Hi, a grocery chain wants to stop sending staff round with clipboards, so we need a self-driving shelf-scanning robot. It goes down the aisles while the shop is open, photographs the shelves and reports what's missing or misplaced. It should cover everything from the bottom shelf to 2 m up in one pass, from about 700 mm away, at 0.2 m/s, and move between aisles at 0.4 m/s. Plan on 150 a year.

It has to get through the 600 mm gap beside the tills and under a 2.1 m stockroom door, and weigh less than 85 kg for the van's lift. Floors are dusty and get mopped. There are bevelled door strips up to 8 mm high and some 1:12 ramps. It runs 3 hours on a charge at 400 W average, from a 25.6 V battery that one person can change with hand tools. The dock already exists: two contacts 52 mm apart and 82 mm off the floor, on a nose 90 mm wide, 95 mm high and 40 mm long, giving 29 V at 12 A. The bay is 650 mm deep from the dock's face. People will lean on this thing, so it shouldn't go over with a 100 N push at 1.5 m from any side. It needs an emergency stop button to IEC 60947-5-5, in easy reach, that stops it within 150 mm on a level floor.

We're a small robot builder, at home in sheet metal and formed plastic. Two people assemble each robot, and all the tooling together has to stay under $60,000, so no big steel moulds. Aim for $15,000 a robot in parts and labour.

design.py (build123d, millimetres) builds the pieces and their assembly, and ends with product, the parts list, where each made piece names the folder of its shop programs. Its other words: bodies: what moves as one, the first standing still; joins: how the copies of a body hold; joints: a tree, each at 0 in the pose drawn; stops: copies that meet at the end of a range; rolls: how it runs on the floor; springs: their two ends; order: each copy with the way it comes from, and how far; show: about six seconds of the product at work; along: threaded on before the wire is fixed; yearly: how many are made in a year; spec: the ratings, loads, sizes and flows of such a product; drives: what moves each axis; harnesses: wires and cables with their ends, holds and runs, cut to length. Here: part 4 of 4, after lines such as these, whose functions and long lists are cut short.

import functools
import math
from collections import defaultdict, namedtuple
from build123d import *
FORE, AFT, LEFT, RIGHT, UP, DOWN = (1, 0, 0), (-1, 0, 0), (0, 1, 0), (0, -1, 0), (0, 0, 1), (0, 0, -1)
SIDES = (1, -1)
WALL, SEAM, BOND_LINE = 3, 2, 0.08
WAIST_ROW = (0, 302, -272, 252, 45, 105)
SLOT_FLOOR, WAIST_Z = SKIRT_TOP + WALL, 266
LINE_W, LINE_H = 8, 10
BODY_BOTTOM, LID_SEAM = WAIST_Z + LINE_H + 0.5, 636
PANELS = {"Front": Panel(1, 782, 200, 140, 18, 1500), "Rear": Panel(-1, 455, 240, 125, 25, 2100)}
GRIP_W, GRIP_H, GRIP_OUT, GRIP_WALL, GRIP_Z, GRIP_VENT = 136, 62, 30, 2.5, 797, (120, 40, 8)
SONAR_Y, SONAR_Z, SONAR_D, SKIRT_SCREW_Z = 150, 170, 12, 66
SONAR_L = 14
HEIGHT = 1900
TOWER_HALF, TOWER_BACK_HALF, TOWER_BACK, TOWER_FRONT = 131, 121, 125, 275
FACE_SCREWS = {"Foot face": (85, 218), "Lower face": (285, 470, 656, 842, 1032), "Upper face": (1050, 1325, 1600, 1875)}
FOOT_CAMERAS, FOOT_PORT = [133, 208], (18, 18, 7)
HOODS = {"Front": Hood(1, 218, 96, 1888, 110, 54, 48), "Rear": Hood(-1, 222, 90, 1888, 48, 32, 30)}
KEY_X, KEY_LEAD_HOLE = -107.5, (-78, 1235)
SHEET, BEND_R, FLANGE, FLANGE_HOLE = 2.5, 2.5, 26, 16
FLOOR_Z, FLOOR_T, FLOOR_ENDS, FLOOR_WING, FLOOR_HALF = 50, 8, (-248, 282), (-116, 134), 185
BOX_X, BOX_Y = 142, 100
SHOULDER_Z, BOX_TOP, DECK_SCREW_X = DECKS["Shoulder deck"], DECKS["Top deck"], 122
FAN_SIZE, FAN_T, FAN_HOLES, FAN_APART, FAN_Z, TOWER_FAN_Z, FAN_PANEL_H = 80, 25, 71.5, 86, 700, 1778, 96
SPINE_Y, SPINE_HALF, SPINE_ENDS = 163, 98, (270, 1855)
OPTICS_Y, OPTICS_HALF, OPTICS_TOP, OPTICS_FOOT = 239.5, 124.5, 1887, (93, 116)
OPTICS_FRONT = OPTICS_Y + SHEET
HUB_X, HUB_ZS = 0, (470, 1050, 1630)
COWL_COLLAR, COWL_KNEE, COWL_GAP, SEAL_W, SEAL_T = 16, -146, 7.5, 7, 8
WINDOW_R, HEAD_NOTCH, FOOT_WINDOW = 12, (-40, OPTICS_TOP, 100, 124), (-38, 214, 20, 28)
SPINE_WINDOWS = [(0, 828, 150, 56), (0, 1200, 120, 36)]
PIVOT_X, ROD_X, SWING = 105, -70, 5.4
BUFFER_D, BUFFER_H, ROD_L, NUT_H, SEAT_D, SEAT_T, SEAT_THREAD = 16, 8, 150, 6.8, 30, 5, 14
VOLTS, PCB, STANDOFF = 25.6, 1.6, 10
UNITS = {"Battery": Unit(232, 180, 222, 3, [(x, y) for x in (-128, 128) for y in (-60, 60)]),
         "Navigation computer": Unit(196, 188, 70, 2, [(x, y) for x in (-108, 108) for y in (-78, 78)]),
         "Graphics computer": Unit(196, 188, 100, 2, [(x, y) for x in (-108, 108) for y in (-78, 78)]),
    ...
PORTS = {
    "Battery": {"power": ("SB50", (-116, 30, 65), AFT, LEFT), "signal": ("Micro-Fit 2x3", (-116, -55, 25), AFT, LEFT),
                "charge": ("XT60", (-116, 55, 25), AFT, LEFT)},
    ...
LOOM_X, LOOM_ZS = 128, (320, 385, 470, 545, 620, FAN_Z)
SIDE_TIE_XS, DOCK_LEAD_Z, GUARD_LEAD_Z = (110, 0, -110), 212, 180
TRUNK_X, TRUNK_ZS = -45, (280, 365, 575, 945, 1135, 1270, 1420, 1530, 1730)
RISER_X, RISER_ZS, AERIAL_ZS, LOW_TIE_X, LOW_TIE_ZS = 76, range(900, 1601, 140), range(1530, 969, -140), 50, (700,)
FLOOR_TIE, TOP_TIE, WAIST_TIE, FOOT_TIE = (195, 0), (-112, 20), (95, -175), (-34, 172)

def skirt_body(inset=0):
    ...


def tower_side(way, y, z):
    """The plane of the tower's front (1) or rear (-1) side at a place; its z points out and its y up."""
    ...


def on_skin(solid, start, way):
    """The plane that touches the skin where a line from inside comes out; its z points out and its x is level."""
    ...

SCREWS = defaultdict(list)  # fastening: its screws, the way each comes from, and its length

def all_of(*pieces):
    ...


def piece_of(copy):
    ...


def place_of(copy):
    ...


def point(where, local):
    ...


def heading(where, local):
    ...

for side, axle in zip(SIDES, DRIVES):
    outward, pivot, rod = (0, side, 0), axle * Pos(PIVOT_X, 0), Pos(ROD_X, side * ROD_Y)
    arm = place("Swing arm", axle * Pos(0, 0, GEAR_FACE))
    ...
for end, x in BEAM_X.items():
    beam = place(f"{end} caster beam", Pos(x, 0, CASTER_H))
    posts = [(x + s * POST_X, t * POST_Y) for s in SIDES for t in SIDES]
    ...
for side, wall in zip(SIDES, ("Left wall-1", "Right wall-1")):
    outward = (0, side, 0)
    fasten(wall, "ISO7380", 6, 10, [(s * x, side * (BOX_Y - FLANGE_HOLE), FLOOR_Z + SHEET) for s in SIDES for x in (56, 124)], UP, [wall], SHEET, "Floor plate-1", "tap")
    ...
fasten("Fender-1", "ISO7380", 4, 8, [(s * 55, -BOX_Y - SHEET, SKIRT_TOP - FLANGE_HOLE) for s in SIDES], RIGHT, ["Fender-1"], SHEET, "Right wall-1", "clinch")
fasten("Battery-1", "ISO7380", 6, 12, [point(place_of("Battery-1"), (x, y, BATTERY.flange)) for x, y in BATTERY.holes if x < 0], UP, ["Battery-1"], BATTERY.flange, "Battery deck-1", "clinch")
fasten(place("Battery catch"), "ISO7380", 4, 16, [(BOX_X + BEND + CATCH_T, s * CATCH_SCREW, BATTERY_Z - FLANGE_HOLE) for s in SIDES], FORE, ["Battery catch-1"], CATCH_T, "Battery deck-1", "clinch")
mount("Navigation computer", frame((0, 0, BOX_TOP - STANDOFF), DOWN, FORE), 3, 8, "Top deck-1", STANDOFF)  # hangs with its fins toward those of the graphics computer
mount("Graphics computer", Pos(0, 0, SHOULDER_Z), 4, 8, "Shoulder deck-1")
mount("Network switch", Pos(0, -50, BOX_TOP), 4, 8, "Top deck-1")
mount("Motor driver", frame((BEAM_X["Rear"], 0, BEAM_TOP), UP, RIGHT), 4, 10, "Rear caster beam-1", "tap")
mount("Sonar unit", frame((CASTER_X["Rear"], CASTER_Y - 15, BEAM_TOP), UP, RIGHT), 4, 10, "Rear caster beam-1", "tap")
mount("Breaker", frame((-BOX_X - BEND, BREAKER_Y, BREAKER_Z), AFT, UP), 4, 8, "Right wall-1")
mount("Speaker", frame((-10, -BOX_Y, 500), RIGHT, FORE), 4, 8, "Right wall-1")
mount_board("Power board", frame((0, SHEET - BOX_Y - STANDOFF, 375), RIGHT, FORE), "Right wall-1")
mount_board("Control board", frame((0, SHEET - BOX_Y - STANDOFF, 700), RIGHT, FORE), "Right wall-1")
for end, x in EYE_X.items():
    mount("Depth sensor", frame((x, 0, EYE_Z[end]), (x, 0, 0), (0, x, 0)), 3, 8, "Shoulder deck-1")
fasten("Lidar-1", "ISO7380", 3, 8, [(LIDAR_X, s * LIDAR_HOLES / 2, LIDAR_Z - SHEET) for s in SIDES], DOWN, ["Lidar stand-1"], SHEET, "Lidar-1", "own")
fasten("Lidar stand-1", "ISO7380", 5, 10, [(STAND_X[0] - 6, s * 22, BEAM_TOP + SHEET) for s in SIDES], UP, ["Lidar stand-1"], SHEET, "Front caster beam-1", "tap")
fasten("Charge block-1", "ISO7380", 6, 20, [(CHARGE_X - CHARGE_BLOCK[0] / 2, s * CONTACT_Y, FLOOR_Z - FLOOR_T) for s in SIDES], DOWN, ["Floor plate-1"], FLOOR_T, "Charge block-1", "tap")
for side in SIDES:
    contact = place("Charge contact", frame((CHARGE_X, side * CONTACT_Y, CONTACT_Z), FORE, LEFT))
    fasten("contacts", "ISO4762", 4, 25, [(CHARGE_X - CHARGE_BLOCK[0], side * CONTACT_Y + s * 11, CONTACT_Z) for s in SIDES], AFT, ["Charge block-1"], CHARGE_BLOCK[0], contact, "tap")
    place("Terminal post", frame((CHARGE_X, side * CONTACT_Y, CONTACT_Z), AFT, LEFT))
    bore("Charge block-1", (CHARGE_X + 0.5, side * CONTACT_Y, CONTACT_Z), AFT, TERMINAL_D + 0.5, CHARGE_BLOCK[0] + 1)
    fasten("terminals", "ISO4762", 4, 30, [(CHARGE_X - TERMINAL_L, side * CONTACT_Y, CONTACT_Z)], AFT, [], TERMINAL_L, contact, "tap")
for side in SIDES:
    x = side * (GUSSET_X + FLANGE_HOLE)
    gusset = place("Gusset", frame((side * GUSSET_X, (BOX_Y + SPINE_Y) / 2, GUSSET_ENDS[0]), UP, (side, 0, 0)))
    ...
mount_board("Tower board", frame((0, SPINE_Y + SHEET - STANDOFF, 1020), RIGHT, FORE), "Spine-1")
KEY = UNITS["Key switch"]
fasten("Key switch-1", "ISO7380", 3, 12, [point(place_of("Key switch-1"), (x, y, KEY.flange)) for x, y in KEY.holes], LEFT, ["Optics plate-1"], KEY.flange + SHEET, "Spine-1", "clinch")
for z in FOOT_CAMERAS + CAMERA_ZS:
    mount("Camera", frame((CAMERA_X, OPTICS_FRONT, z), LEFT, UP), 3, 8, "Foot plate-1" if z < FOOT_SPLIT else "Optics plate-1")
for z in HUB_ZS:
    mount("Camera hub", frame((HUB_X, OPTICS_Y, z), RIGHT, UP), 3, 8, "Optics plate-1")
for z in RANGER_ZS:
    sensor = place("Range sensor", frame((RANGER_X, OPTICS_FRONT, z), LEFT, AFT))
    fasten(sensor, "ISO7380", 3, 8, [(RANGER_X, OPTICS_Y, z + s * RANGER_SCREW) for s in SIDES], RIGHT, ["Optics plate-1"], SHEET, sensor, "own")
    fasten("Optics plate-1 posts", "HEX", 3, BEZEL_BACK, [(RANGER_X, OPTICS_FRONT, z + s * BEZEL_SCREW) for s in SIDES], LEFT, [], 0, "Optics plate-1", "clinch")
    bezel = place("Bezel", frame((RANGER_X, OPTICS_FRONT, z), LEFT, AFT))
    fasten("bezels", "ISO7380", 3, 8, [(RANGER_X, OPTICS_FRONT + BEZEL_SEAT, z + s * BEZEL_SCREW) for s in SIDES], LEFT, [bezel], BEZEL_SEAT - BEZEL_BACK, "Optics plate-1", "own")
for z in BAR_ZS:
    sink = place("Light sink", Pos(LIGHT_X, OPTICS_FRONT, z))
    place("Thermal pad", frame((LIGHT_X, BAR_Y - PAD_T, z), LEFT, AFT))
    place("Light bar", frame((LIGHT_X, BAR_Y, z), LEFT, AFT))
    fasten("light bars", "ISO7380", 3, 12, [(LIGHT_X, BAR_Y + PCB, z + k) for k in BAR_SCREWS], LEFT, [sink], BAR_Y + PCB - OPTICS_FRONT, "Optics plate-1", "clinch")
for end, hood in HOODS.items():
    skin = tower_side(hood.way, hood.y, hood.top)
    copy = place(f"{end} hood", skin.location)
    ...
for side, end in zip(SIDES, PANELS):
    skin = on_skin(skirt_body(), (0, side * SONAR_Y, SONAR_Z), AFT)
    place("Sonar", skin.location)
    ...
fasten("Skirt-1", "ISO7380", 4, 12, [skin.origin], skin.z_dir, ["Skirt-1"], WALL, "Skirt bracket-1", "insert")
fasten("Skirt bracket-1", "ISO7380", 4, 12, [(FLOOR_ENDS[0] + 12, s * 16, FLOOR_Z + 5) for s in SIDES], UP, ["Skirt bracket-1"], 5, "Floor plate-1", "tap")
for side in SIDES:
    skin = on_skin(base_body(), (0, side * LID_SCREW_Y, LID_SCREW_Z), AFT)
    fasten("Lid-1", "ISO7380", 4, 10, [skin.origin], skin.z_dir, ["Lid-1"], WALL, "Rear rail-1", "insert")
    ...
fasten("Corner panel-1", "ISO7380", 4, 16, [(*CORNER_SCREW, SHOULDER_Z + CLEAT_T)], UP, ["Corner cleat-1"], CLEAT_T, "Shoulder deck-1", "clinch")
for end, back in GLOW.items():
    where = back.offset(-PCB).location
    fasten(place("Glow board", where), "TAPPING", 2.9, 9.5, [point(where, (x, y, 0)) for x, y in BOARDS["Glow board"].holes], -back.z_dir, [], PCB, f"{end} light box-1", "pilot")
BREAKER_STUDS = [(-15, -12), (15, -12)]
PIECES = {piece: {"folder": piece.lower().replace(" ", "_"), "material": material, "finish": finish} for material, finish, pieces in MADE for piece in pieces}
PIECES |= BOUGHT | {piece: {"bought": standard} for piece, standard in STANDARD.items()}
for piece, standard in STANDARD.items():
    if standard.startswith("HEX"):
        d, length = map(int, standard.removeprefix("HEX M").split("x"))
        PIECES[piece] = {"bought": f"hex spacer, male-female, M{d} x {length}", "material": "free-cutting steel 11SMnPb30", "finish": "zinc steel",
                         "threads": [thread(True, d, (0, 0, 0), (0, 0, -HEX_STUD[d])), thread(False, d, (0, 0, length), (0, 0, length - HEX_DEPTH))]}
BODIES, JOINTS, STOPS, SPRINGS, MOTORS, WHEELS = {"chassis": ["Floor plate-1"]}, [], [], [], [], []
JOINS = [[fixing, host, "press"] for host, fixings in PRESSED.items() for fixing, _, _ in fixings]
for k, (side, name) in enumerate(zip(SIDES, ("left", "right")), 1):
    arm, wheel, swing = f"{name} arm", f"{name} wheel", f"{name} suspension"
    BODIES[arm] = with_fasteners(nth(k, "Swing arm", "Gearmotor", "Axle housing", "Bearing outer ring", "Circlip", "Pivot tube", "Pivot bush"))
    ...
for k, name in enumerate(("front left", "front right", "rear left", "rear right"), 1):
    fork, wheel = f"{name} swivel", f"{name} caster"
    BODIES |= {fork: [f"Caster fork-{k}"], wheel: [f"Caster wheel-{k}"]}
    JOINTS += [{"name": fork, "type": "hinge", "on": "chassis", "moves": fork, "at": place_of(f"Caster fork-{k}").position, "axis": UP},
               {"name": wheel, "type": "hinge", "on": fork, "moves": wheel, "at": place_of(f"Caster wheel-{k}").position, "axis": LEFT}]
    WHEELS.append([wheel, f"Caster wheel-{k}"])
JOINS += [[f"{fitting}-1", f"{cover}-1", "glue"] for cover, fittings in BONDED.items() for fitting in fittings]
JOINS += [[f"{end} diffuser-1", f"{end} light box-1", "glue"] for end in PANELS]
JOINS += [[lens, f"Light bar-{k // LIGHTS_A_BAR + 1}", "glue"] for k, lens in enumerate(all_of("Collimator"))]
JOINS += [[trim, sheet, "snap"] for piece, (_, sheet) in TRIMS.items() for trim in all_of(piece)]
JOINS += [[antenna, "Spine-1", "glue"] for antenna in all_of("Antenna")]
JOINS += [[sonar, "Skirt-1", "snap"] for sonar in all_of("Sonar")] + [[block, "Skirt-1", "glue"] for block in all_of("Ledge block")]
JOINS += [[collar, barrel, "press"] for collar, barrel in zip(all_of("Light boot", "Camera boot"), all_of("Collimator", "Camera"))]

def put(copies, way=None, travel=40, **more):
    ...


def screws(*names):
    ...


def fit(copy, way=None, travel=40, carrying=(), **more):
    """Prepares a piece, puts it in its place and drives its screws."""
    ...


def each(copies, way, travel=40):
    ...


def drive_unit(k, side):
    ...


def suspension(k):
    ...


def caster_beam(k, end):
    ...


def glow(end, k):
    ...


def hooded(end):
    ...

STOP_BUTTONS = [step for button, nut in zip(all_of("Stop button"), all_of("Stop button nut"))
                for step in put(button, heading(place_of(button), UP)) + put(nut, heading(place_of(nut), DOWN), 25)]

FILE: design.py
OPTICS = (screws("Optics plate-1 posts") + fit("Splice-1", RIGHT) + fit("Splice-2", RIGHT) + each(all_of("Camera")[len(FOOT_CAMERAS):], LEFT)
          + each(all_of("Range sensor"), LEFT) + put(all_of("Bezel"), LEFT) + screws("bezels")
          + put(all_of("Light sink"), LEFT) + put(all_of("Thermal pad"), LEFT) + put(all_of("Light bar"), LEFT) + screws("light bars")
          + put(all_of("Collimator"), LEFT) + put(all_of("Light boot") + all_of("Camera boot")[len(FOOT_CAMERAS):], LEFT) + each(all_of("Camera hub"), RIGHT))
FOOT_OPTICS = screws("Foot plate-1 posts") + each(all_of("Camera")[:len(FOOT_CAMERAS)], LEFT) + put(all_of("Camera boot")[:len(FOOT_CAMERAS)], LEFT)
SKIRT_FITTINGS = ([step for block in all_of("Ledge block") for step in fit(block, heading(place_of(block), (0, -1, 1)), 100)]
                  + [step for sonar in all_of("Sonar") for step in put(sonar, heading(place_of(sonar), UP), 20)])
ORDER = [
    # Running gear
    *put("Floor plate-1"), *put(all_of("Spring rod"), UP, 12), *put(all_of("Jam nut")[::2], UP, ROD_L), *put(all_of("Buffer")[::2], UP, ROD_L),
    *drive_unit(1, 1), *drive_unit(2, -1), *suspension(1), *suspension(2),
    *fit("Charge block-1", UP, carrying=put(all_of("Charge contact"), FORE) + screws("contacts") + put(all_of("Terminal post"), AFT) + screws("terminals")),
    *fit("Skirt bracket-1", UP),
    *caster_beam(1, "Front"), *caster_beam(2, "Rear"), *fit("Motor driver-1", UP), *fit("Sonar unit-1", UP), *fit("Lidar stand-1", UP, carrying=fit("Lidar-1", UP)),
    # The box
    *fit("Left wall-1", UP, 200, [*fit("Gusset-1", LEFT), *fit("Gusset-2", LEFT), *screws("gussets")]), *fit("Right wall-1", UP, 200, fit("Breaker-1", AFT)),
    *fit("Shear panel-1", FORE), *fit("Battery deck-1", AFT, 400, fit("Battery catch-1", FORE)), *fit("Shear panel-2", FORE),
    *fit("Shoulder deck-1", AFT, 420, fit("Graphics computer-1", UP) + fit("Depth sensor-1", FORE) + fit("Depth sensor-2", AFT) + fit("Rear rail-1", UP, 60)),
    *fit("Top deck-1", UP, 100, fit("Network switch-1", UP) + fit("Navigation computer-1", DOWN)),
    *fit("Fan panel-1", FORE, 60, put(all_of("Fan")[:2], FORE) + each(all_of("Fan filter"), FORE)), *fit("Cowl-1", path=[[-46, 0, 0], [0, 0, 20], [-150, 0, 0]]),
    *fit("Fender-1", RIGHT), *fit("Shell bracket-1", RIGHT), *fit("Shell bracket-2", RIGHT), *each(all_of("Power board", "Control board", "Speaker"), RIGHT),
    # The tower
    *fit("Spine-1", LEFT, 60, screws("shell posts") + each(all_of("Fan")[2:], LEFT, 90) + fit("Tower board-1", RIGHT) + put(all_of("Antenna"), RIGHT)
         + [step for k, rib in enumerate(all_of("Cheek rib")) for step in fit(rib, FORE if k < 2 else AFT)] + screws("ribs")),
    *fit("Optics plate-1", LEFT, 60, OPTICS), *screws("Spine-1 posts"), *fit("Key switch-1", LEFT),
    *fit("Foot plate-1", LEFT, 60, FOOT_OPTICS), *fit("Tower foot-1", LEFT),
    *fit("Tower cheek-1", FORE, 10), *fit("Tower cheek-2", AFT, 10),
    # Covers
    *fit("Skirt-1", carrying=SKIRT_FITTINGS, path=[[0, 0, 820], [0, -560, 0]]),
    *fit("Front ledge-1", FORE, 320), *fit("Rear ledge-1", AFT, 300), *put(all_of("Slot spacer"), UP, 10),
    *fit("Front waist deck-1", path=[[0, 0, 27], [320, 0, 0]]), *fit("Rear waist deck-1", AFT, 300),
    *fit("Body shell-1", path=[[0, 0, 560], [0, -520, 0]]), *fit("Corner panel-1", path=[[0, 0, 10], [-100, 100, 0]]),
    *fit("Tower shell-1", carrying=hooded("Front") + hooded("Rear") + STOP_BUTTONS,
         path=[[0, 0, 140], [0, -200, 0]]),
    *[step for face in all_of(*FACE_SCREWS) for step in fit(face, LEFT)], *fit("Lid-1", carrying=glow("Front", 1), path=[[0, 0, 220], [0, -400, 0]]),
    # The battery goes in last, as it is changed: straight forward over the sill, and under its catch
    *put("Battery-1", AFT, 440), *put([screw for screw, _, _ in SCREWS["Battery-1"]], path=[[0, 0, 14], [-420, 0, 0]]),
    *fit("Door-1", carrying=glow("Rear", 2), turn={"at": [WAIST_ROW[2], 0, BODY_BOTTOM], "axis": RIGHT, "angle": 3}, path=[[0, 0, 10], [-150, 0, 0]]),
]

# ---------------------------------------------------------------- wiring
# Rails   VBAT 25.6 V (29 V on charge), 25 A: battery > isolator > power board; nothing else feeds it.
#         DOCK 29 V, 12 A: charge contacts > dock lead > the battery's charge port, which blocks the way back.
#         VSAFE 7.5 A, behind both stop relays and the soft start: the motor driver's power stage. VLIGHT 3 A, on while the stop latch is set: scan lights.
#         VNAV 5 A, VGPU 10 A: the computers. VTOWER 3 A: camera hubs, and the tower fans' 12 V converter. The controller switches these three, and sheds them on the dock.
#         VAUX 3 A: both converters. +12V_NET 3 A: router, lidar, the motor driver's logic, sonar. +12V 3 A: base fans and control board, which makes its own 5 V and 3.3 V.
#         KEY 25.6 V, 1 A: the battery's fused auxiliary outlet, for which its BMS keeps a reserve > rear loom > tower board > key lead.
# Key     ON: KEY_ON wakes the battery's output, and feeds the stop loop through a 12 V converter. START sets the stop latch.
#         OFF: the drives stop at once; the controller holds WAKE until the computers have shut down, and the output is then dead, on the dock too.
#         FREE: as OFF, and the motor driver's release input opens the brakes, so that the robot can be pushed.
# Motors  Phases, brake, Hall sensors and encoder of each wheel: motor driver, by the motor leads. The control board commands it by CAN (rear loom).
# Sensors Cameras, range sensors, head depth sensors: the nearest hub, by the sensor looms. Base depth sensors: navigation computer, by the eye cables.
#         Lidar and hubs: router, by the network and data looms. The battery's charge, current and temperature: control board, by CAN (rear loom).
# Guards  The lidar's safety outputs bar forward travel and the sonar's bar reverse, in the motor driver (guard leads): it ramps down, goes on counting,
#         and may still move the other way. By its wheel speeds it picks the lidar's field: transit, scan, turn, or creep, which leaves out the dock.
# Stop    Two NC contacts in each button, in series > stop lead > tower board > rear loom > latch K3, K4 > relays K1 and K2. The controller and its watchdog each drop
#         one of these relays too. Without VSAFE the spring brakes close; the driver's logic and encoders stay on.
# Others  Base fans, glow boards, light lines, speaker: control board. Tower fans, light bars: tower board. USB 5 V comes from hubs and computer.
CUT_LENGTHS = {
    "Left motor lead": [125],
    "Right motor lead": [125],
    "Battery leads": [230, 350, 180],
    "Dock lead": [78, 80, 255, 113, 113, 200],
    "Front guard lead": [185, 112, 112, 150],
    "Rear guard lead": [160],
    "Sonar lead 1": [100],
    "Sonar lead 2": [95, 143, 140],
    "Front loom": [70, 95, 80, 80, 85, 85, 115, 120, 200, 110, 145, 150, 170, 130, 160, 120, 155, 180],
    "Control cable": [245],
    "Rear loom": [70, 90, 80, 80, 85, 240, 230, 100, 115, 125, 115, 120, 140, 235, 250, 130, 150, 150, 175, 475],
    "Speaker lead": [130],
    "Lid lead": [400],
    "Fan lead 1": [265],
    "Fan lead 2": [140],
    "Front eye cable": [220],
    "Rear eye cable": [145, 110],
    "Network loom": [255, 245, 90, 80, 80, 95, 67, 195, 150],
    "Navigation patch cable": [205],
    "Lower light loom": [95, 95, 150, 190, 265],
    "Middle light loom": [70, 70, 145, 145],
    "Upper light loom": [110, 130, 90, 85, 140, 142, 142, 135, 145, 150, 200],
    "Lower data cable": [285, 310],
    "Upper data loom": [270, 175, 285, 142, 142, 142, 142, 195],
    "Aerial lead 1": [135, 142, 142, 142, 142, 365],
    "Aerial lead 2": [135, 142, 142, 142, 142, 285],
    "Stop lead": [70, 122, 122, 122, 240, 70, 115, 112, 115, 112],
    "Key lead": [225, 80],
    "Depth sensor-3 lead": [225],
    "Depth sensor-4 lead": [225],
    "Depth sensor-5 lead": [105],
    "Sensor loom 365": [90, 110, 120, 52, 115, 95, 130, 70],
    "Camera-3 cable": [150],
    "Camera-4 cable": [140],
    "Sensor loom 575": [120, 70, 110, 155],
    "Sensor loom 945": [110, 105, 115, 70],
    "Camera-7 cable": [120],
    "Sensor loom 1135": [137, 152, 125, 69, 115, 85, 105, 80, 100, 85],
    "Sensor loom 1530": [105, 75],
    "Camera-11 cable": [120],
    "Sensor loom 1730": [150, 75, 135, 85, 125, 110, 115, 100, 105, 100],
}
HARNESSES = []


def socket(copy, port, **more):
    kind, at, out, row = PORTS[piece_of(copy)][port]
    where = place_of(copy)
    return {"on": copy, "by": kind, "at": point(where, at), "out": heading(where, out), "row": heading(where, row), "keyed": "numbered sleeve", **more}


def header(board, ref, k=1, **more):
    return {"board": f"{board}-{k}", "ref": f"J{ref}", "keyed": "numbered sleeve", **more}


def lead(copy, at, out, row=FORE):
    return {"on": copy, "by": "lead", "at": at, "out": out, "row": row}


def eyelet(copy, d, at, row, out=DOWN):
    return {"on": copy, "by": f"ring M{d}", "at": at, "out": out, "row": row}


def ties(copy, x, y, heights):
    return {f"t{z}": {"tie": copy, "at": [x, y, z], "along": UP} for z in heights}


def side_ties(z, off, **more):
    return {f"s{k}": {"tie": "Left wall-1", "at": [x, BOX_Y + off, z], "along": FORE, **more} for k, x in enumerate(SIDE_TIE_XS, 1)}


def wires(a, b, size, amps, *cores):
    """Each core is its net, the pins at both ends, and its colour."""
    return [[net, f"{a}.{first}", f"{b}.{second}", f"{size} {colour}", amps] for net, first, second, colour in cores]


def cable(kind, a, b, amps=0.3):
    return {"kind": kind, "d": {"USB cable": 3, "Cat6 slim patch cable": 3.8, "coax": 1.8}[kind], "from": a, "to": b, "amps": amps}


def can_cable(a, b, first=1):
    cores = straight(("CAN_H yellow", "CAN_L green", "GND black"))
    return {"kind": "3x0.14 screened twisted cable", "d": 3.2, "from": a, "to": b,
            "cores": [[net, str(pin), str(pin + first - 1), colour, 0.05] for net, pin, _, colour in cores]}


def harness(name, after, ends, runs, holds=None, cover=None, **conductors):
    """A run names its ends and holds in turn, with the points that it is led through; each stretch takes the next cut length."""
    lengths = iter(CUT_LENGTHS.get(name, ()))
    laid = [[word for stop in run[:-1] for word in ([stop, next(lengths, 0)] if isinstance(stop, str) else [list(stop)])] + [run[-1]] for run in runs]
    HARNESSES.append({"name": name, "after": after, "ends": ends, "holds": holds or {}, "runs": [{"via": run, "cover": cover} if cover else run for run in laid], **conductors})


POWER, CONTROL, TOWER, NAV, GPU, ROUTER = "Power board", "Control board", "Tower board", "Navigation computer-1", "Graphics computer-1", "Network switch-1"
USB, PATCH, BOX_WIRED, SPINE_UP = "USB cable", "Cat6 slim patch cable", "Power board-1", "@Spine-1 unit"
LAMP = (("+12V", 1, 1, "red"), ("BLUE", 2, 2, "blue"), ("GREEN", 3, 3, "green"))
LINK = ("+12V red", "GND black", "GND black", "NAV_ON orange", "GPU_ON pink", "TOWER_ON brown", "RUN white", "ALIVE violet",
        "KEY_SENSE brown", "BAT_SENSE grey", "A_SENSE yellow", "B_SENSE green", "OPEN_SENSE blue", "SAFE_SENSE white")
WAKING = ("KEY red", "WAKE brown")
KEYED = ("KEY red", "KEY_ON brown", "START green", "FREE violet")
FEED = ("VLIGHT orange", "GND black", "VTOWER red", "STOP_B white", "STOP_A yellow", "GND black", *KEYED)


def straight(cores, first=1):
    return [(core.split()[0], pin, pin, core.split()[1]) for pin, core in enumerate(cores, first)]


def doubled(net):
    return straight(("GND black", "GND black", f"{net} red", f"{net} red"))


def line_lead(end):
    return lead(f"{end} light line-1", (PANELS[end].way * 15, LINE_W - WAIST_ROW[3], WAIST_Z + LINE_H / 2), LEFT)


def waist_tie(end):
    return {"waist": {"tie": f"{end} waist deck-1", "at": [PANELS[end].way * WAIST_TIE[0], WAIST_TIE[1], WAIST_Z + 3], "along": LEFT}}


# The base
for k, (side, name) in enumerate(zip(SIDES, ("left", "right")), 1):
    harness(f"{name.title()} motor lead", "Motor driver-1", {"driver": socket("Motor driver-1", name), "motor": socket(f"Gearmotor-{k}", "leads")},
            [["driver", (-88, side * 50, 102), "motor"]], cover="braid",
            wires=wires("driver", "motor", "AWG20 silicone", 3.2, *straight([f"{net}{k} {colour}" for net, colour in zip("UVW", ("yellow", "green", "blue"))]))
            + wires("driver", "motor", "AWG26 silicone", 0.3, *straight([core.replace(" ", f"{k} ") for core in (
                "BRAKE_P orange", "BRAKE_N brown", "SENSOR_PLUS red", "SENSOR_GND black", "HALL_U white", "HALL_V grey", "HALL_W violet", "ENC_A white", "ENC_B grey")], 4)))

STUD_PLACES = [point(place_of("Breaker-1"), (*at, UNITS["Breaker"].h)) for at in BREAKER_STUDS]
harness("Battery leads", BOX_WIRED,
        {"battery": socket("Battery-1", "power", after="Battery-1"), "board": header(POWER, 1),
         **{end: eyelet("Breaker-1", 6, at, AFT, out) for end, at, out in zip(("in", "out"), STUD_PLACES, (DOWN, RIGHT))}},
        [["battery", (-190, -20, 356), (-182, -120, 362), "in"], ["battery", (-190, -20, 342), (-180, -140, 340), (-125, -185, 362), "board"],
         ["board", (-100, -188, 402), (-150, -192, 438), "out"]],
        wires=[*wires("battery", "in", "6 mm2 silicone", 18, ("PACK", 1, 1, "red")), *wires("out", "board", "6 mm2 silicone", 18, ("VBAT", 1, 2, "red")),
               *wires("battery", "board", "6 mm2 silicone", 18, ("GND", 2, 1, "black"))])

# Its rings go onto the terminal posts on the bench, where their screws are torqued
DOCK_TIES = side_ties(DOCK_LEAD_Z, 4.5, after="@Battery deck-1 unit")
harness("Dock lead", "Terminal post-1",
        {"battery": socket("Battery-1", "charge", after="Battery-1"),
         **{end: eyelet(screw, 4, place_of(screw).position, AFT) for end, (screw, _, _) in zip(("plus", "minus"), SCREWS["terminals"])}},
        [["fork", (240, 16, 56), "plus"], ["fork", (240, -16, 56), "minus"],
         ["fork", (158, 30, 75), (154, 85, 150), (148, 104, 200), *DOCK_TIES, (-160, 98, 218), (-174, 80, 265), "battery"]],
        DOCK_TIES | {"fork": {"tie": "Floor plate-1", "at": [*FLOOR_TIE, FLOOR_Z + 5], "along": FORE, "after": "@Charge block-1 unit"}}, "ties",
        wires=[*wires("battery", "plus", "AWG12 silicone", 12, ("DOCK", 2, 1, "red")), *wires("battery", "minus", "AWG12 silicone", 12, ("DOCK_RETURN", 1, 1, "black"))])

GUARD_TIES = side_ties(GUARD_LEAD_Z, 3)
harness("Front guard lead", "@Battery deck-1 unit", {"lidar": socket("Lidar-1", "guard"), "driver": socket("Motor driver-1", "front guard")},
        [["lidar", (166, 30, 190), (166, 100, 180), *GUARD_TIES, (-158, 90, 180), (-166, 45, 165), "driver"]], GUARD_TIES, "sleeve",
        wires=wires("lidar", "driver", "AWG26", 0.02, *straight(("OSSD1 white", "OSSD2 black", "FIELD_A1 green", "FIELD_A2 yellow", "FIELD_B1 grey", "FIELD_B2 pink", "GND blue"))))
harness("Rear guard lead", "Sonar unit-1", {"unit": socket("Sonar unit-1", "guard"), "driver": socket("Motor driver-1", "rear guard")},
        [["unit", (-196, 95, 152), "driver"]], cover="sleeve",
        wires=wires("unit", "driver", "AWG26", 0.2, *straight(("SONAR_PLUS brown", "OSSD3 white", "GND blue", "OSSD4 black"))))
for k, ys in enumerate(((), (-70, 70)), 1):
    sonar = place_of(f"Sonar-{k}")
    tapes = {f"tape {y}": {"by": "tape", "on": "Skirt-1", "at": on_skin(skirt_body(WALL), (0, y, SONAR_Z), AFT).offset(-1.2).origin, "along": LEFT} for y in ys}
    harness(f"Sonar lead {k}", "@Skirt-1 unit", {"sonar": lead(f"Sonar-{k}", point(sonar, (0, 0, -SONAR_L)), heading(sonar, DOWN), UP), "unit": socket("Sonar unit-1", f"echo {k}")},
            [["sonar", *tapes, "unit"]], tapes, cables=[cable("coax", "unit", "sonar", 0.05)])

harness("Front loom", BOX_WIRED,
        {"nav out": header(POWER, 4), "gpu out": header(POWER, 5), "router out": header(POWER, 7), "lidar out": header(POWER, 8),
         "link out": header(POWER, 9), "link": header(CONTROL, 1), "line out": header(CONTROL, 8), "line": line_lead("Front"),
         "nav": socket(NAV, "power"), "gpu": socket(GPU, "power"), "router": socket(ROUTER, "power"), "lidar": socket("Lidar-1", "power")},
        [[f"t{z}" for z in LOOM_ZS], ["lidar out", (104, -132, 340), "t320"], ["t320", (115, -135, 274), "waist", "line"],
         ["t320", (150, -112, 292), (172, -88, 272), (168, -60, 225), "lidar"],
         ["nav out", (105, -148, 430), "t470"], ["gpu out", (100, -158, 425), "t470"], ["router out", (90, -140, 445), "t470"], ["link out", (100, -160, 312), (142, -128, 345), "t385"],
         ["t620", (150, -100, 648), (155, -72, 634), "gpu"], ["t620", (70, -150, 655), "link"], ["t620", (85, -130, 645), "line out"],
         ["t700", (140, -108, 750), (156, -82, 766), "nav"], ["t700", (120, -112, 770), (70, -115, 800), "router"]],
        ties("Right wall-1", LOOM_X, -BOX_Y - 4, LOOM_ZS) | ties("Right wall-1", LOOM_X, -BOX_Y - 6.5, LOOM_ZS[2:-1]) | waist_tie("Front"), "ties",
        wires=[*wires("nav out", "nav", "AWG20", 1.2, *doubled("VNAV")), *wires("gpu out", "gpu", "AWG18", 3, *doubled("VGPU")),
               *wires("router out", "router", "AWG22", 0.9, *straight(("GND black", "+12V_NET yellow"))),
               *wires("lidar out", "lidar", "AWG22", 0.4, ("+12V_NET", 1, 1, "brown"), ("GND", 2, 3, "blue")),
               *wires("link out", "link", "AWG22", 1.7, *straight(LINK[:3])), *wires("link out", "link", "AWG26", 0.01, *straight(LINK[3:], 4)),
               *wires("line out", "line", "AWG24", 0.4, *LAMP)])
harness("Control cable", BOX_WIRED, {"board": header(CONTROL, 2, out=FORE), "nav": socket(NAV, "control")},
        [["board", (140, -122, 700), (170, -100, 760), (160, -42, 770), "nav"]], cables=[cable(USB, "nav", "board", 0.1)])

# Its branches keep out of the battery's way, and the door's is long enough to stand the door on the floor
harness("Rear loom", SPINE_UP,
        {"drive out": header(POWER, 3), "feed out": header(POWER, 6), "key out": header(POWER, 10), "can out": header(CONTROL, 4), "gauge out": header(CONTROL, 12),
         "glow out": header(CONTROL, 7), "line out": header(CONTROL, 9), "battery": socket("Battery-1", "signal", after="Battery-1"),
         "drive": socket("Motor driver-1", "power"), "can": socket("Motor driver-1", "bus"), "feed": header(TOWER, 1), "glow": header("Glow board", 1, 2), "line": line_lead("Rear")},
        [[*(f"t{z}" for z in LOOM_ZS), (-130, -112, 780), (-120, -70, 808), "top", (-60, 125, 830), (-40, 146, 870), "feed"],
         ["drive out", (-100, -148, 352), "t320"], ["feed out", (-110, -140, 332), "t385"], ["key out", (-108, -128, 322), "t385"], ["t320", (-115, -135, 274), "waist", "line"],
         ["t385", (-150, -104, 345), (-160, -72, 316), "battery"],
         ["t320", (-150, -112, 290), (-174, -95, 268), (-174, -60, 200), "drive"], ["t320", (-148, -108, 286), (-166, -97, 264), (-168, -35, 200), "can"],
         ["t620", (-95, -135, 662), "can out"], ["t620", (-90, -145, 678), "gauge out"], ["t620", (-100, -135, 690), "line out"], ["t620", (-105, -135, 712), "glow out"],
         ["t545", (-165, -95, 505), (-195, -75, 385), (-195, 60, 385), (-185, 40, 440), "glow"]],
        ties("Right wall-1", -LOOM_X, -BOX_Y - 5, LOOM_ZS) | waist_tie("Rear") | {"top": {"tie": "Top deck-1", "at": [*TOP_TIE, BOX_TOP + 4], "along": LEFT}}, "ties",
        wires=[*wires("drive out", "drive", "AWG16", 3, *straight(["GND black"] * 2), *straight(["VSAFE red"] * 2, 4)),
               *wires("drive out", "drive", "AWG22", 0.2, *straight(KEYED[-1:], 3)), *wires("drive out", "drive", "AWG22", 0.4, ("+12V_NET", 6, 6, "yellow")),
               *wires("key out", "battery", "AWG22", 0.3, *straight(WAKING)),
               *wires("feed out", "feed", "AWG22", 1.8, *straight(FEED[:6])), *wires("feed out", "feed", "AWG24", 0.3, *straight(KEYED, 7)),
               *wires("glow out", "glow", "AWG24", 0.2, *LAMP), *wires("line out", "line", "AWG24", 0.4, *LAMP)],
        cables=[can_cable("can out", "can"), can_cable("gauge out", "battery", 4)])

harness("Speaker lead", BOX_WIRED, {"board": header(CONTROL, 5), "speaker": socket("Speaker-1", "sound")}, [["board", (-15, -132, 630), "speaker"]],
        wires=wires("board", "speaker", "AWG24", 0.5, *straight(("SPK_P red", "SPK_N black"))))
harness("Lid lead", BOX_WIRED, {"board": header(CONTROL, 6), "glow": header("Glow board", 1)}, [["board", (110, -135, 765), (178, -70, 775), "glow"]],
        wires=wires("board", "glow", "AWG24", 0.2, *LAMP))
for k, (at, out, way) in enumerate((((BOX_X + 5, 15, FAN_Z + FAN_SIZE / 2), UP, [(135, -128, 742), (160, -60, 754)]),
                                    ((BOX_X + 5, -(FAN_APART + FAN_SIZE) / 2, FAN_Z), RIGHT, [(105, -140, 706)])), 1):
    harness(f"Fan lead {k}", BOX_WIRED, {"board": header(CONTROL, 9 + k), "fan": lead(f"Fan-{k}", at, out)}, [["board", *way, "fan"]],
            wires=wires("board", "fan", "AWG24", 0.3, *straight(("+12V red", "FAN black"))))
harness("Front eye cable", BOX_WIRED, {"eye": socket("Depth sensor-1", "data"), "nav": socket(NAV, "front eye")},
        [["eye", (195, 0, 650), (178, 0, 750), "nav"]], cables=[cable(USB, "nav", "eye")])
harness("Rear eye cable", BOX_WIRED, {"eye": socket("Depth sensor-2", "data"), "nav": socket(NAV, "rear eye")},
        [["eye", (-182, 25, 636), (-176, 70, 655), "tape", (-165, 80, 755), "nav"]],
        {"tape": {"by": "tape", "on": "Cowl-1", "at": [-175, GRIP_VENT[0] / 2 + SEAL_W + 2, FAN_Z], "along": UP}}, cables=[cable(USB, "nav", "eye")])
harness("Network loom", BOX_WIRED,
        {"lidar": socket("Lidar-1", "net"), "gpu": socket(GPU, "net"), "lidar port": socket(ROUTER, "net 4"), "gpu port": socket(ROUTER, "net 5")},
        [["lidar port", (80, 85, 812), (122, 115, 770), "t700"], ["gpu port", (95, 75, 812), (132, 115, 778), "t700"],
         [*(f"t{z}" for z in LOOM_ZS[::-1]), (148, 110, 290), (164, 88, 270), (160, 55, 225), "lidar"], ["t700", (140, 106, 660), (162, 78, 634), "gpu"]],
        ties("Left wall-1", LOOM_X, BOX_Y + 3.5, LOOM_ZS), cables=[cable(PATCH, f"{end} port", end, 0.05) for end in ("lidar", "gpu")])
harness("Navigation patch cable", BOX_WIRED, {"port": socket(ROUTER, "net 6"), "nav": socket(NAV, "net")},
        [["port", (90, 42, 806), (150, 48, 806), (168, 50, 782), "nav"]], cables=[cable(PATCH, "port", "nav", 0.05)])

# The tower: light power climbs the front of the spine, data its rear
RISER_Y, (LOW_WINDOW, HIGH_WINDOW) = SPINE_Y + SHEET + 3.5, (z for _, z, _, _ in SPINE_WINDOWS)


def tower_ends(k):
    return {"hub out": header(TOWER, 5 + k), "hub": socket(f"Camera hub-{k}", "power"), "bar out": header(TOWER, 2 + k), "bar": header("Light bar", 1, k)}


def tower_wires(k):
    return (wires("hub out", "hub", "AWG24", 0.5, *straight((f"VHUB{k} red", "GND black", f"STROBE{k} white")))
            + wires("bar out", "bar", "AWG24", 1, *straight((f"LED{k}_A>LED_A orange", f"LED{k}_K>LED_K brown"))))


def window(z):
    return {"window": {"at": [25, SPINE_Y, z], "along": LEFT}}


harness("Lower light loom", SPINE_UP, tower_ends(1), [["hub out", "window"], ["bar out", "window", (55, 178, 790), "t700", (66, 195, 600), "bar"], ["t700", (45, 180, 540), "hub"]],
        window(LOW_WINDOW) | ties("Spine-1", LOW_TIE_X, RISER_Y, LOW_TIE_ZS), wires=tower_wires(1))
harness("Middle light loom", SPINE_UP, tower_ends(2), [["hub out", "window"], ["bar out", "window", (45, 195, 1140), "bar"], ["window", (-12, 185, 1120), "hub"]],
        {"window": {"at": [0, SPINE_Y, HIGH_WINDOW - 10], "along": LEFT}}, wires=tower_wires(2))
harness("Upper light loom", SPINE_UP,
        tower_ends(3) | {"fan out 3": header(TOWER, 10), "fan out 4": header(TOWER, 9)}
        | {f"fan {k}": lead(f"Fan-{k}", (side * FAN_APART / 2, RISER_Y + 4, TOWER_FAN_Z - FAN_SIZE / 2), DOWN) for k, side in zip((3, 4), SIDES)},
        [["hub out", (-15, 146, 1175), "window"], ["fan out 4", (-30, 146, 1180), "window"], ["fan out 3", "window"],
         ["bar out", "window", (55, 178, 1245), "t1320", "t1460", "t1600", (64, 200, 1640), "bar"], ["t1600", (30, 180, 1655), "hub"], ["t1600", "fan 3"], ["t1600", (0, 170, 1700), "fan 4"]],
        window(HIGH_WINDOW + 6) | ties("Spine-1", RISER_X, RISER_Y, RISER_ZS[3:]),
        wires=tower_wires(3) + [wire for k in (3, 4) for wire in wires(f"fan out {k}", f"fan {k}", "AWG26", 0.3, *straight(("VFAN red", "GND black")))])
harness("Lower data cable", SPINE_UP, {"port": socket(ROUTER, "net 1"), "hub": socket("Camera hub-1", "net")},
        [["port", (-50, 160, 810), (-55, 180, 770), "t700", (-55, 175, 500), "hub"]], ties("Spine-1", -LOW_TIE_X, RISER_Y, LOW_TIE_ZS), cables=[cable(PATCH, "port", "hub", 0.05)])
harness("Upper data loom", SPINE_UP, {f"port {k}": socket(ROUTER, f"net {k}") for k in (2, 3)} | {f"hub {k}": socket(f"Camera hub-{k}", "net") for k in (2, 3)},
        [["port 2", (-25, 160, 822), (-60, 178, 855), "t900", (-50, 178, 990), "hub 2"], ["port 3", (-10, 160, 822), (-55, 184, 855), "t900", "t1040", "t1180", "t1320", "t1460", (-50, 178, 1570), "hub 3"]],
        ties("Spine-1", -RISER_X, RISER_Y, RISER_ZS[:5]), cables=[cable(PATCH, f"port {k}", f"hub {k}", 0.05) for k in (2, 3)])
for k, side in enumerate(SIDES, 1):
    down = ties("Spine-1", side * RISER_X, SPINE_Y - 1.5, AERIAL_ZS)
    harness(f"Aerial lead {k}", SPINE_UP, {"aerial": lead(f"Antenna-{k}", point(place_of(f"Antenna-{k}"), (-32, 0, 4)), DOWN), "port": socket(ROUTER, f"aerial {3 - k}")},
            [["aerial", *down, (side * RISER_X, 135, 845), (side * 15 - 60, 60, 828), "port"]], down, cables=[cable("coax", "port", "aerial", 0.05)])
STOP_ENDS = {name: lead(copy, point(place_of(copy), (-side * 9.5, 0, -16)), heading(place_of(copy), (-side, 0, 0)), UP)
             for side, name, copy in zip(SIDES, ("button", "rear button"), all_of("Stop button"))}
# The rear button's wires cross the shell's back between two pairs of its posts, and clear both as the shell is lowered
CROSSING = {f"side {side}": {"by": "tape", "on": "Tower shell-1", "at": tower_side(side, 178, 1280).offset(-WALL - 2).origin, "along": UP} for side in SIDES}
CROSSING |= {f"back {side}": {"by": "tape", "on": "Tower shell-1", "at": [side * 55, TOWER_BACK + WALL + 2, 1330], "along": FORE} for side in SIDES}
# The stop lead is long enough to be plugged through the shell's notch while that stands 140 mm high
TAPES = {f"tape {z}": {"by": "tape", "on": "Tower shell-1", "at": tower_side(1, 178, z).offset(-WALL - 2).origin, "along": UP} for z in range(1170, 809, -120)}
harness("Stop lead", "Stop button nut-2", {"board": header(TOWER, 2), **STOP_ENDS},
        [["button", *TAPES, (104, 150, 775), (70, 140, 800), (22, 146, 865), "board"],
         ["rear button", "side -1", (-103, 146, 1318), "back -1", "back 1", (103, 146, 1318), "side 1", "tape 1170"]], TAPES | CROSSING, "sleeve",
        wires=wires("board", "button", "AWG24", 0.12, ("LOOP", 1, 1, "brown"), ("LOOP", 3, 3, "brown"))
        + wires("button", "rear button", "AWG24", 0.12, ("LINK_A", 2, 1, "green"), ("LINK_B", 4, 3, "blue"))
        + wires("board", "rear button", "AWG24", 0.12, ("STOP_A", 2, 2, "yellow"), ("STOP_B", 4, 4, "white")))
harness("Key lead", "Key switch-1", {"board": header(TOWER, 11), "switch": lead("Key switch-1", point(place_of("Key switch-1"), (KEY.l / 2, 8, KEY.h / 2)), UP)},
        [["switch", (-92, 254, 1220), (KEY_LEAD_HOLE[0], OPTICS_Y, KEY_LEAD_HOLE[1]), (-55, 195, 1220), (-45, SPINE_Y - 6, HIGH_WINDOW), "tape", (-54, 136, 1122), "board"]],
        {"tape": {"by": "tape", "on": "Spine-1", "at": [-54, SPINE_Y - 2.5, 1165], "along": UP}}, "sleeve", wires=wires("board", "switch", "AWG24", 0.3, *straight(KEYED)))

# Each head sensor takes its lead before its hood is screwed on; the leads are plugged through the optics plate's notch once the shell is on
SENSOR_ENDS = {sensor: socket(sensor, "data") for sensor in all_of("Camera", "Range sensor")} | {"Camera-1": socket("Camera-1", "side")}
for sensor, x in zip(all_of("Depth sensor")[2:], (-4, -28, -62)):
    way, z = math.copysign(1, place_of(sensor).position.X), HOODS["Front"].top - 18
    plug = {"on": "Optics plate-1", "by": "PicoBlade 5", "at": [x, OPTICS_Y - 4, OPTICS_TOP - HEAD_NOTCH[3] / 2], "row": FORE, "keyed": "numbered sleeve", "after": "@Tower shell-1 unit"}
    SENSOR_ENDS[sensor] = plug | {"out": DOWN, "mates": f"{sensor} lead.plug"}
    harness(f"{sensor} lead", sensor, {"plug": plug | {"out": UP}, "sensor": socket(sensor, "data")},
            [["plug", *[(way * across, HOODS["Front"].y, z) for across in (SPINE_HALF, TOWER_HALF - 6)], "sensor"]], cables=[cable(USB, "plug", "sensor")])

# Each hub takes seven sensors; those that share a tie form one loom
SENSORS = sorted(SENSOR_ENDS, key=lambda copy: place_of(copy).position.Z)
FOOT_HOLD = {"foot": {"tie": "Foot plate-1", "at": [FOOT_TIE[0], OPTICS_FRONT + 2.5, FOOT_TIE[1]], "along": UP, "after": "@Foot plate-1 unit"}}
for k, hub_z in enumerate(HUB_ZS):
    looms = defaultdict(list)
    for port, sensor in enumerate(SENSORS[7 * k:7 * k + 7], 1):
        at = place_of(sensor).position
        passed = [z for z in TRUNK_ZS if hub_z < z < at.Z - 30] + [z for z in TRUNK_ZS[::-1] if at.Z + 30 < z < hub_z]
        way = [(FOOT_WINDOW[0], OPTICS_Y, FOOT_WINDOW[1]), "foot"] * (sensor == "Camera-1")
        looms[f"Sensor loom {passed[0]}" if passed else f"{sensor} cable"].append((f"port {port}", sensor, passed, way))
    for name, members in looms.items():
        trunk = ties("Optics plate-1", TRUNK_X, OPTICS_Y - 4.8, max((passed for _, _, passed, _ in members), key=len))
        runs = [list(trunk)] * (len(trunk) > 1)
        for port, sensor, passed, way in members:
            runs += [[port, f"t{passed[0]}"], [f"t{passed[-1]}", *way, sensor]] if passed else [[port, sensor]]
        ends = {port: socket(f"Camera hub-{k + 1}", port) for port, *_ in members} | {sensor: SENSOR_ENDS[sensor] for _, sensor, *_ in members}
        harness(name, "Camera hub-1", ends, runs, trunk | (FOOT_HOLD if "Camera-1" in ends else {}), cables=[cable(USB, port, sensor) for port, sensor, *_ in members])

product = {
    "name": "Shelf-scanning inventory robot",
    "yearly": 150,
    "pieces": PIECES,
    "bodies": BODIES,
    "joins": JOINS,
    "joints": JOINTS,
    "stops": STOPS,
    "springs": SPRINGS,
    "drives": MOTORS,
    "rolls": {"along": FORE, "wheels": WHEELS},  # it also turns on the spot, by driving the wheels opposite ways
    "harnesses": HARNESSES,
    "order": ORDER,
    "show": [{"light": True, "seconds": 0.5}, {"move": {"roll": 600}, "seconds": 2.4, "steady": True},
             *({"move": {"roll": roll, "left suspension": lift, "right suspension": lift}, "seconds": 0.4, "steady": True} for roll, lift in ((700, SWING), (800, 0))),
             {"light": False, "seconds": 0.3}, {"move": {"roll": 740, **{name: 180 for name in BODIES if "swivel" in name}}, "seconds": 0.6},
             {"move": {"roll": 460}, "seconds": 1.4}],
    "spec": {"size": [None, None, HEIGHT], "grams": 65000, "volts": VOLTS, "watts": 400, "run_hours": 3},
}
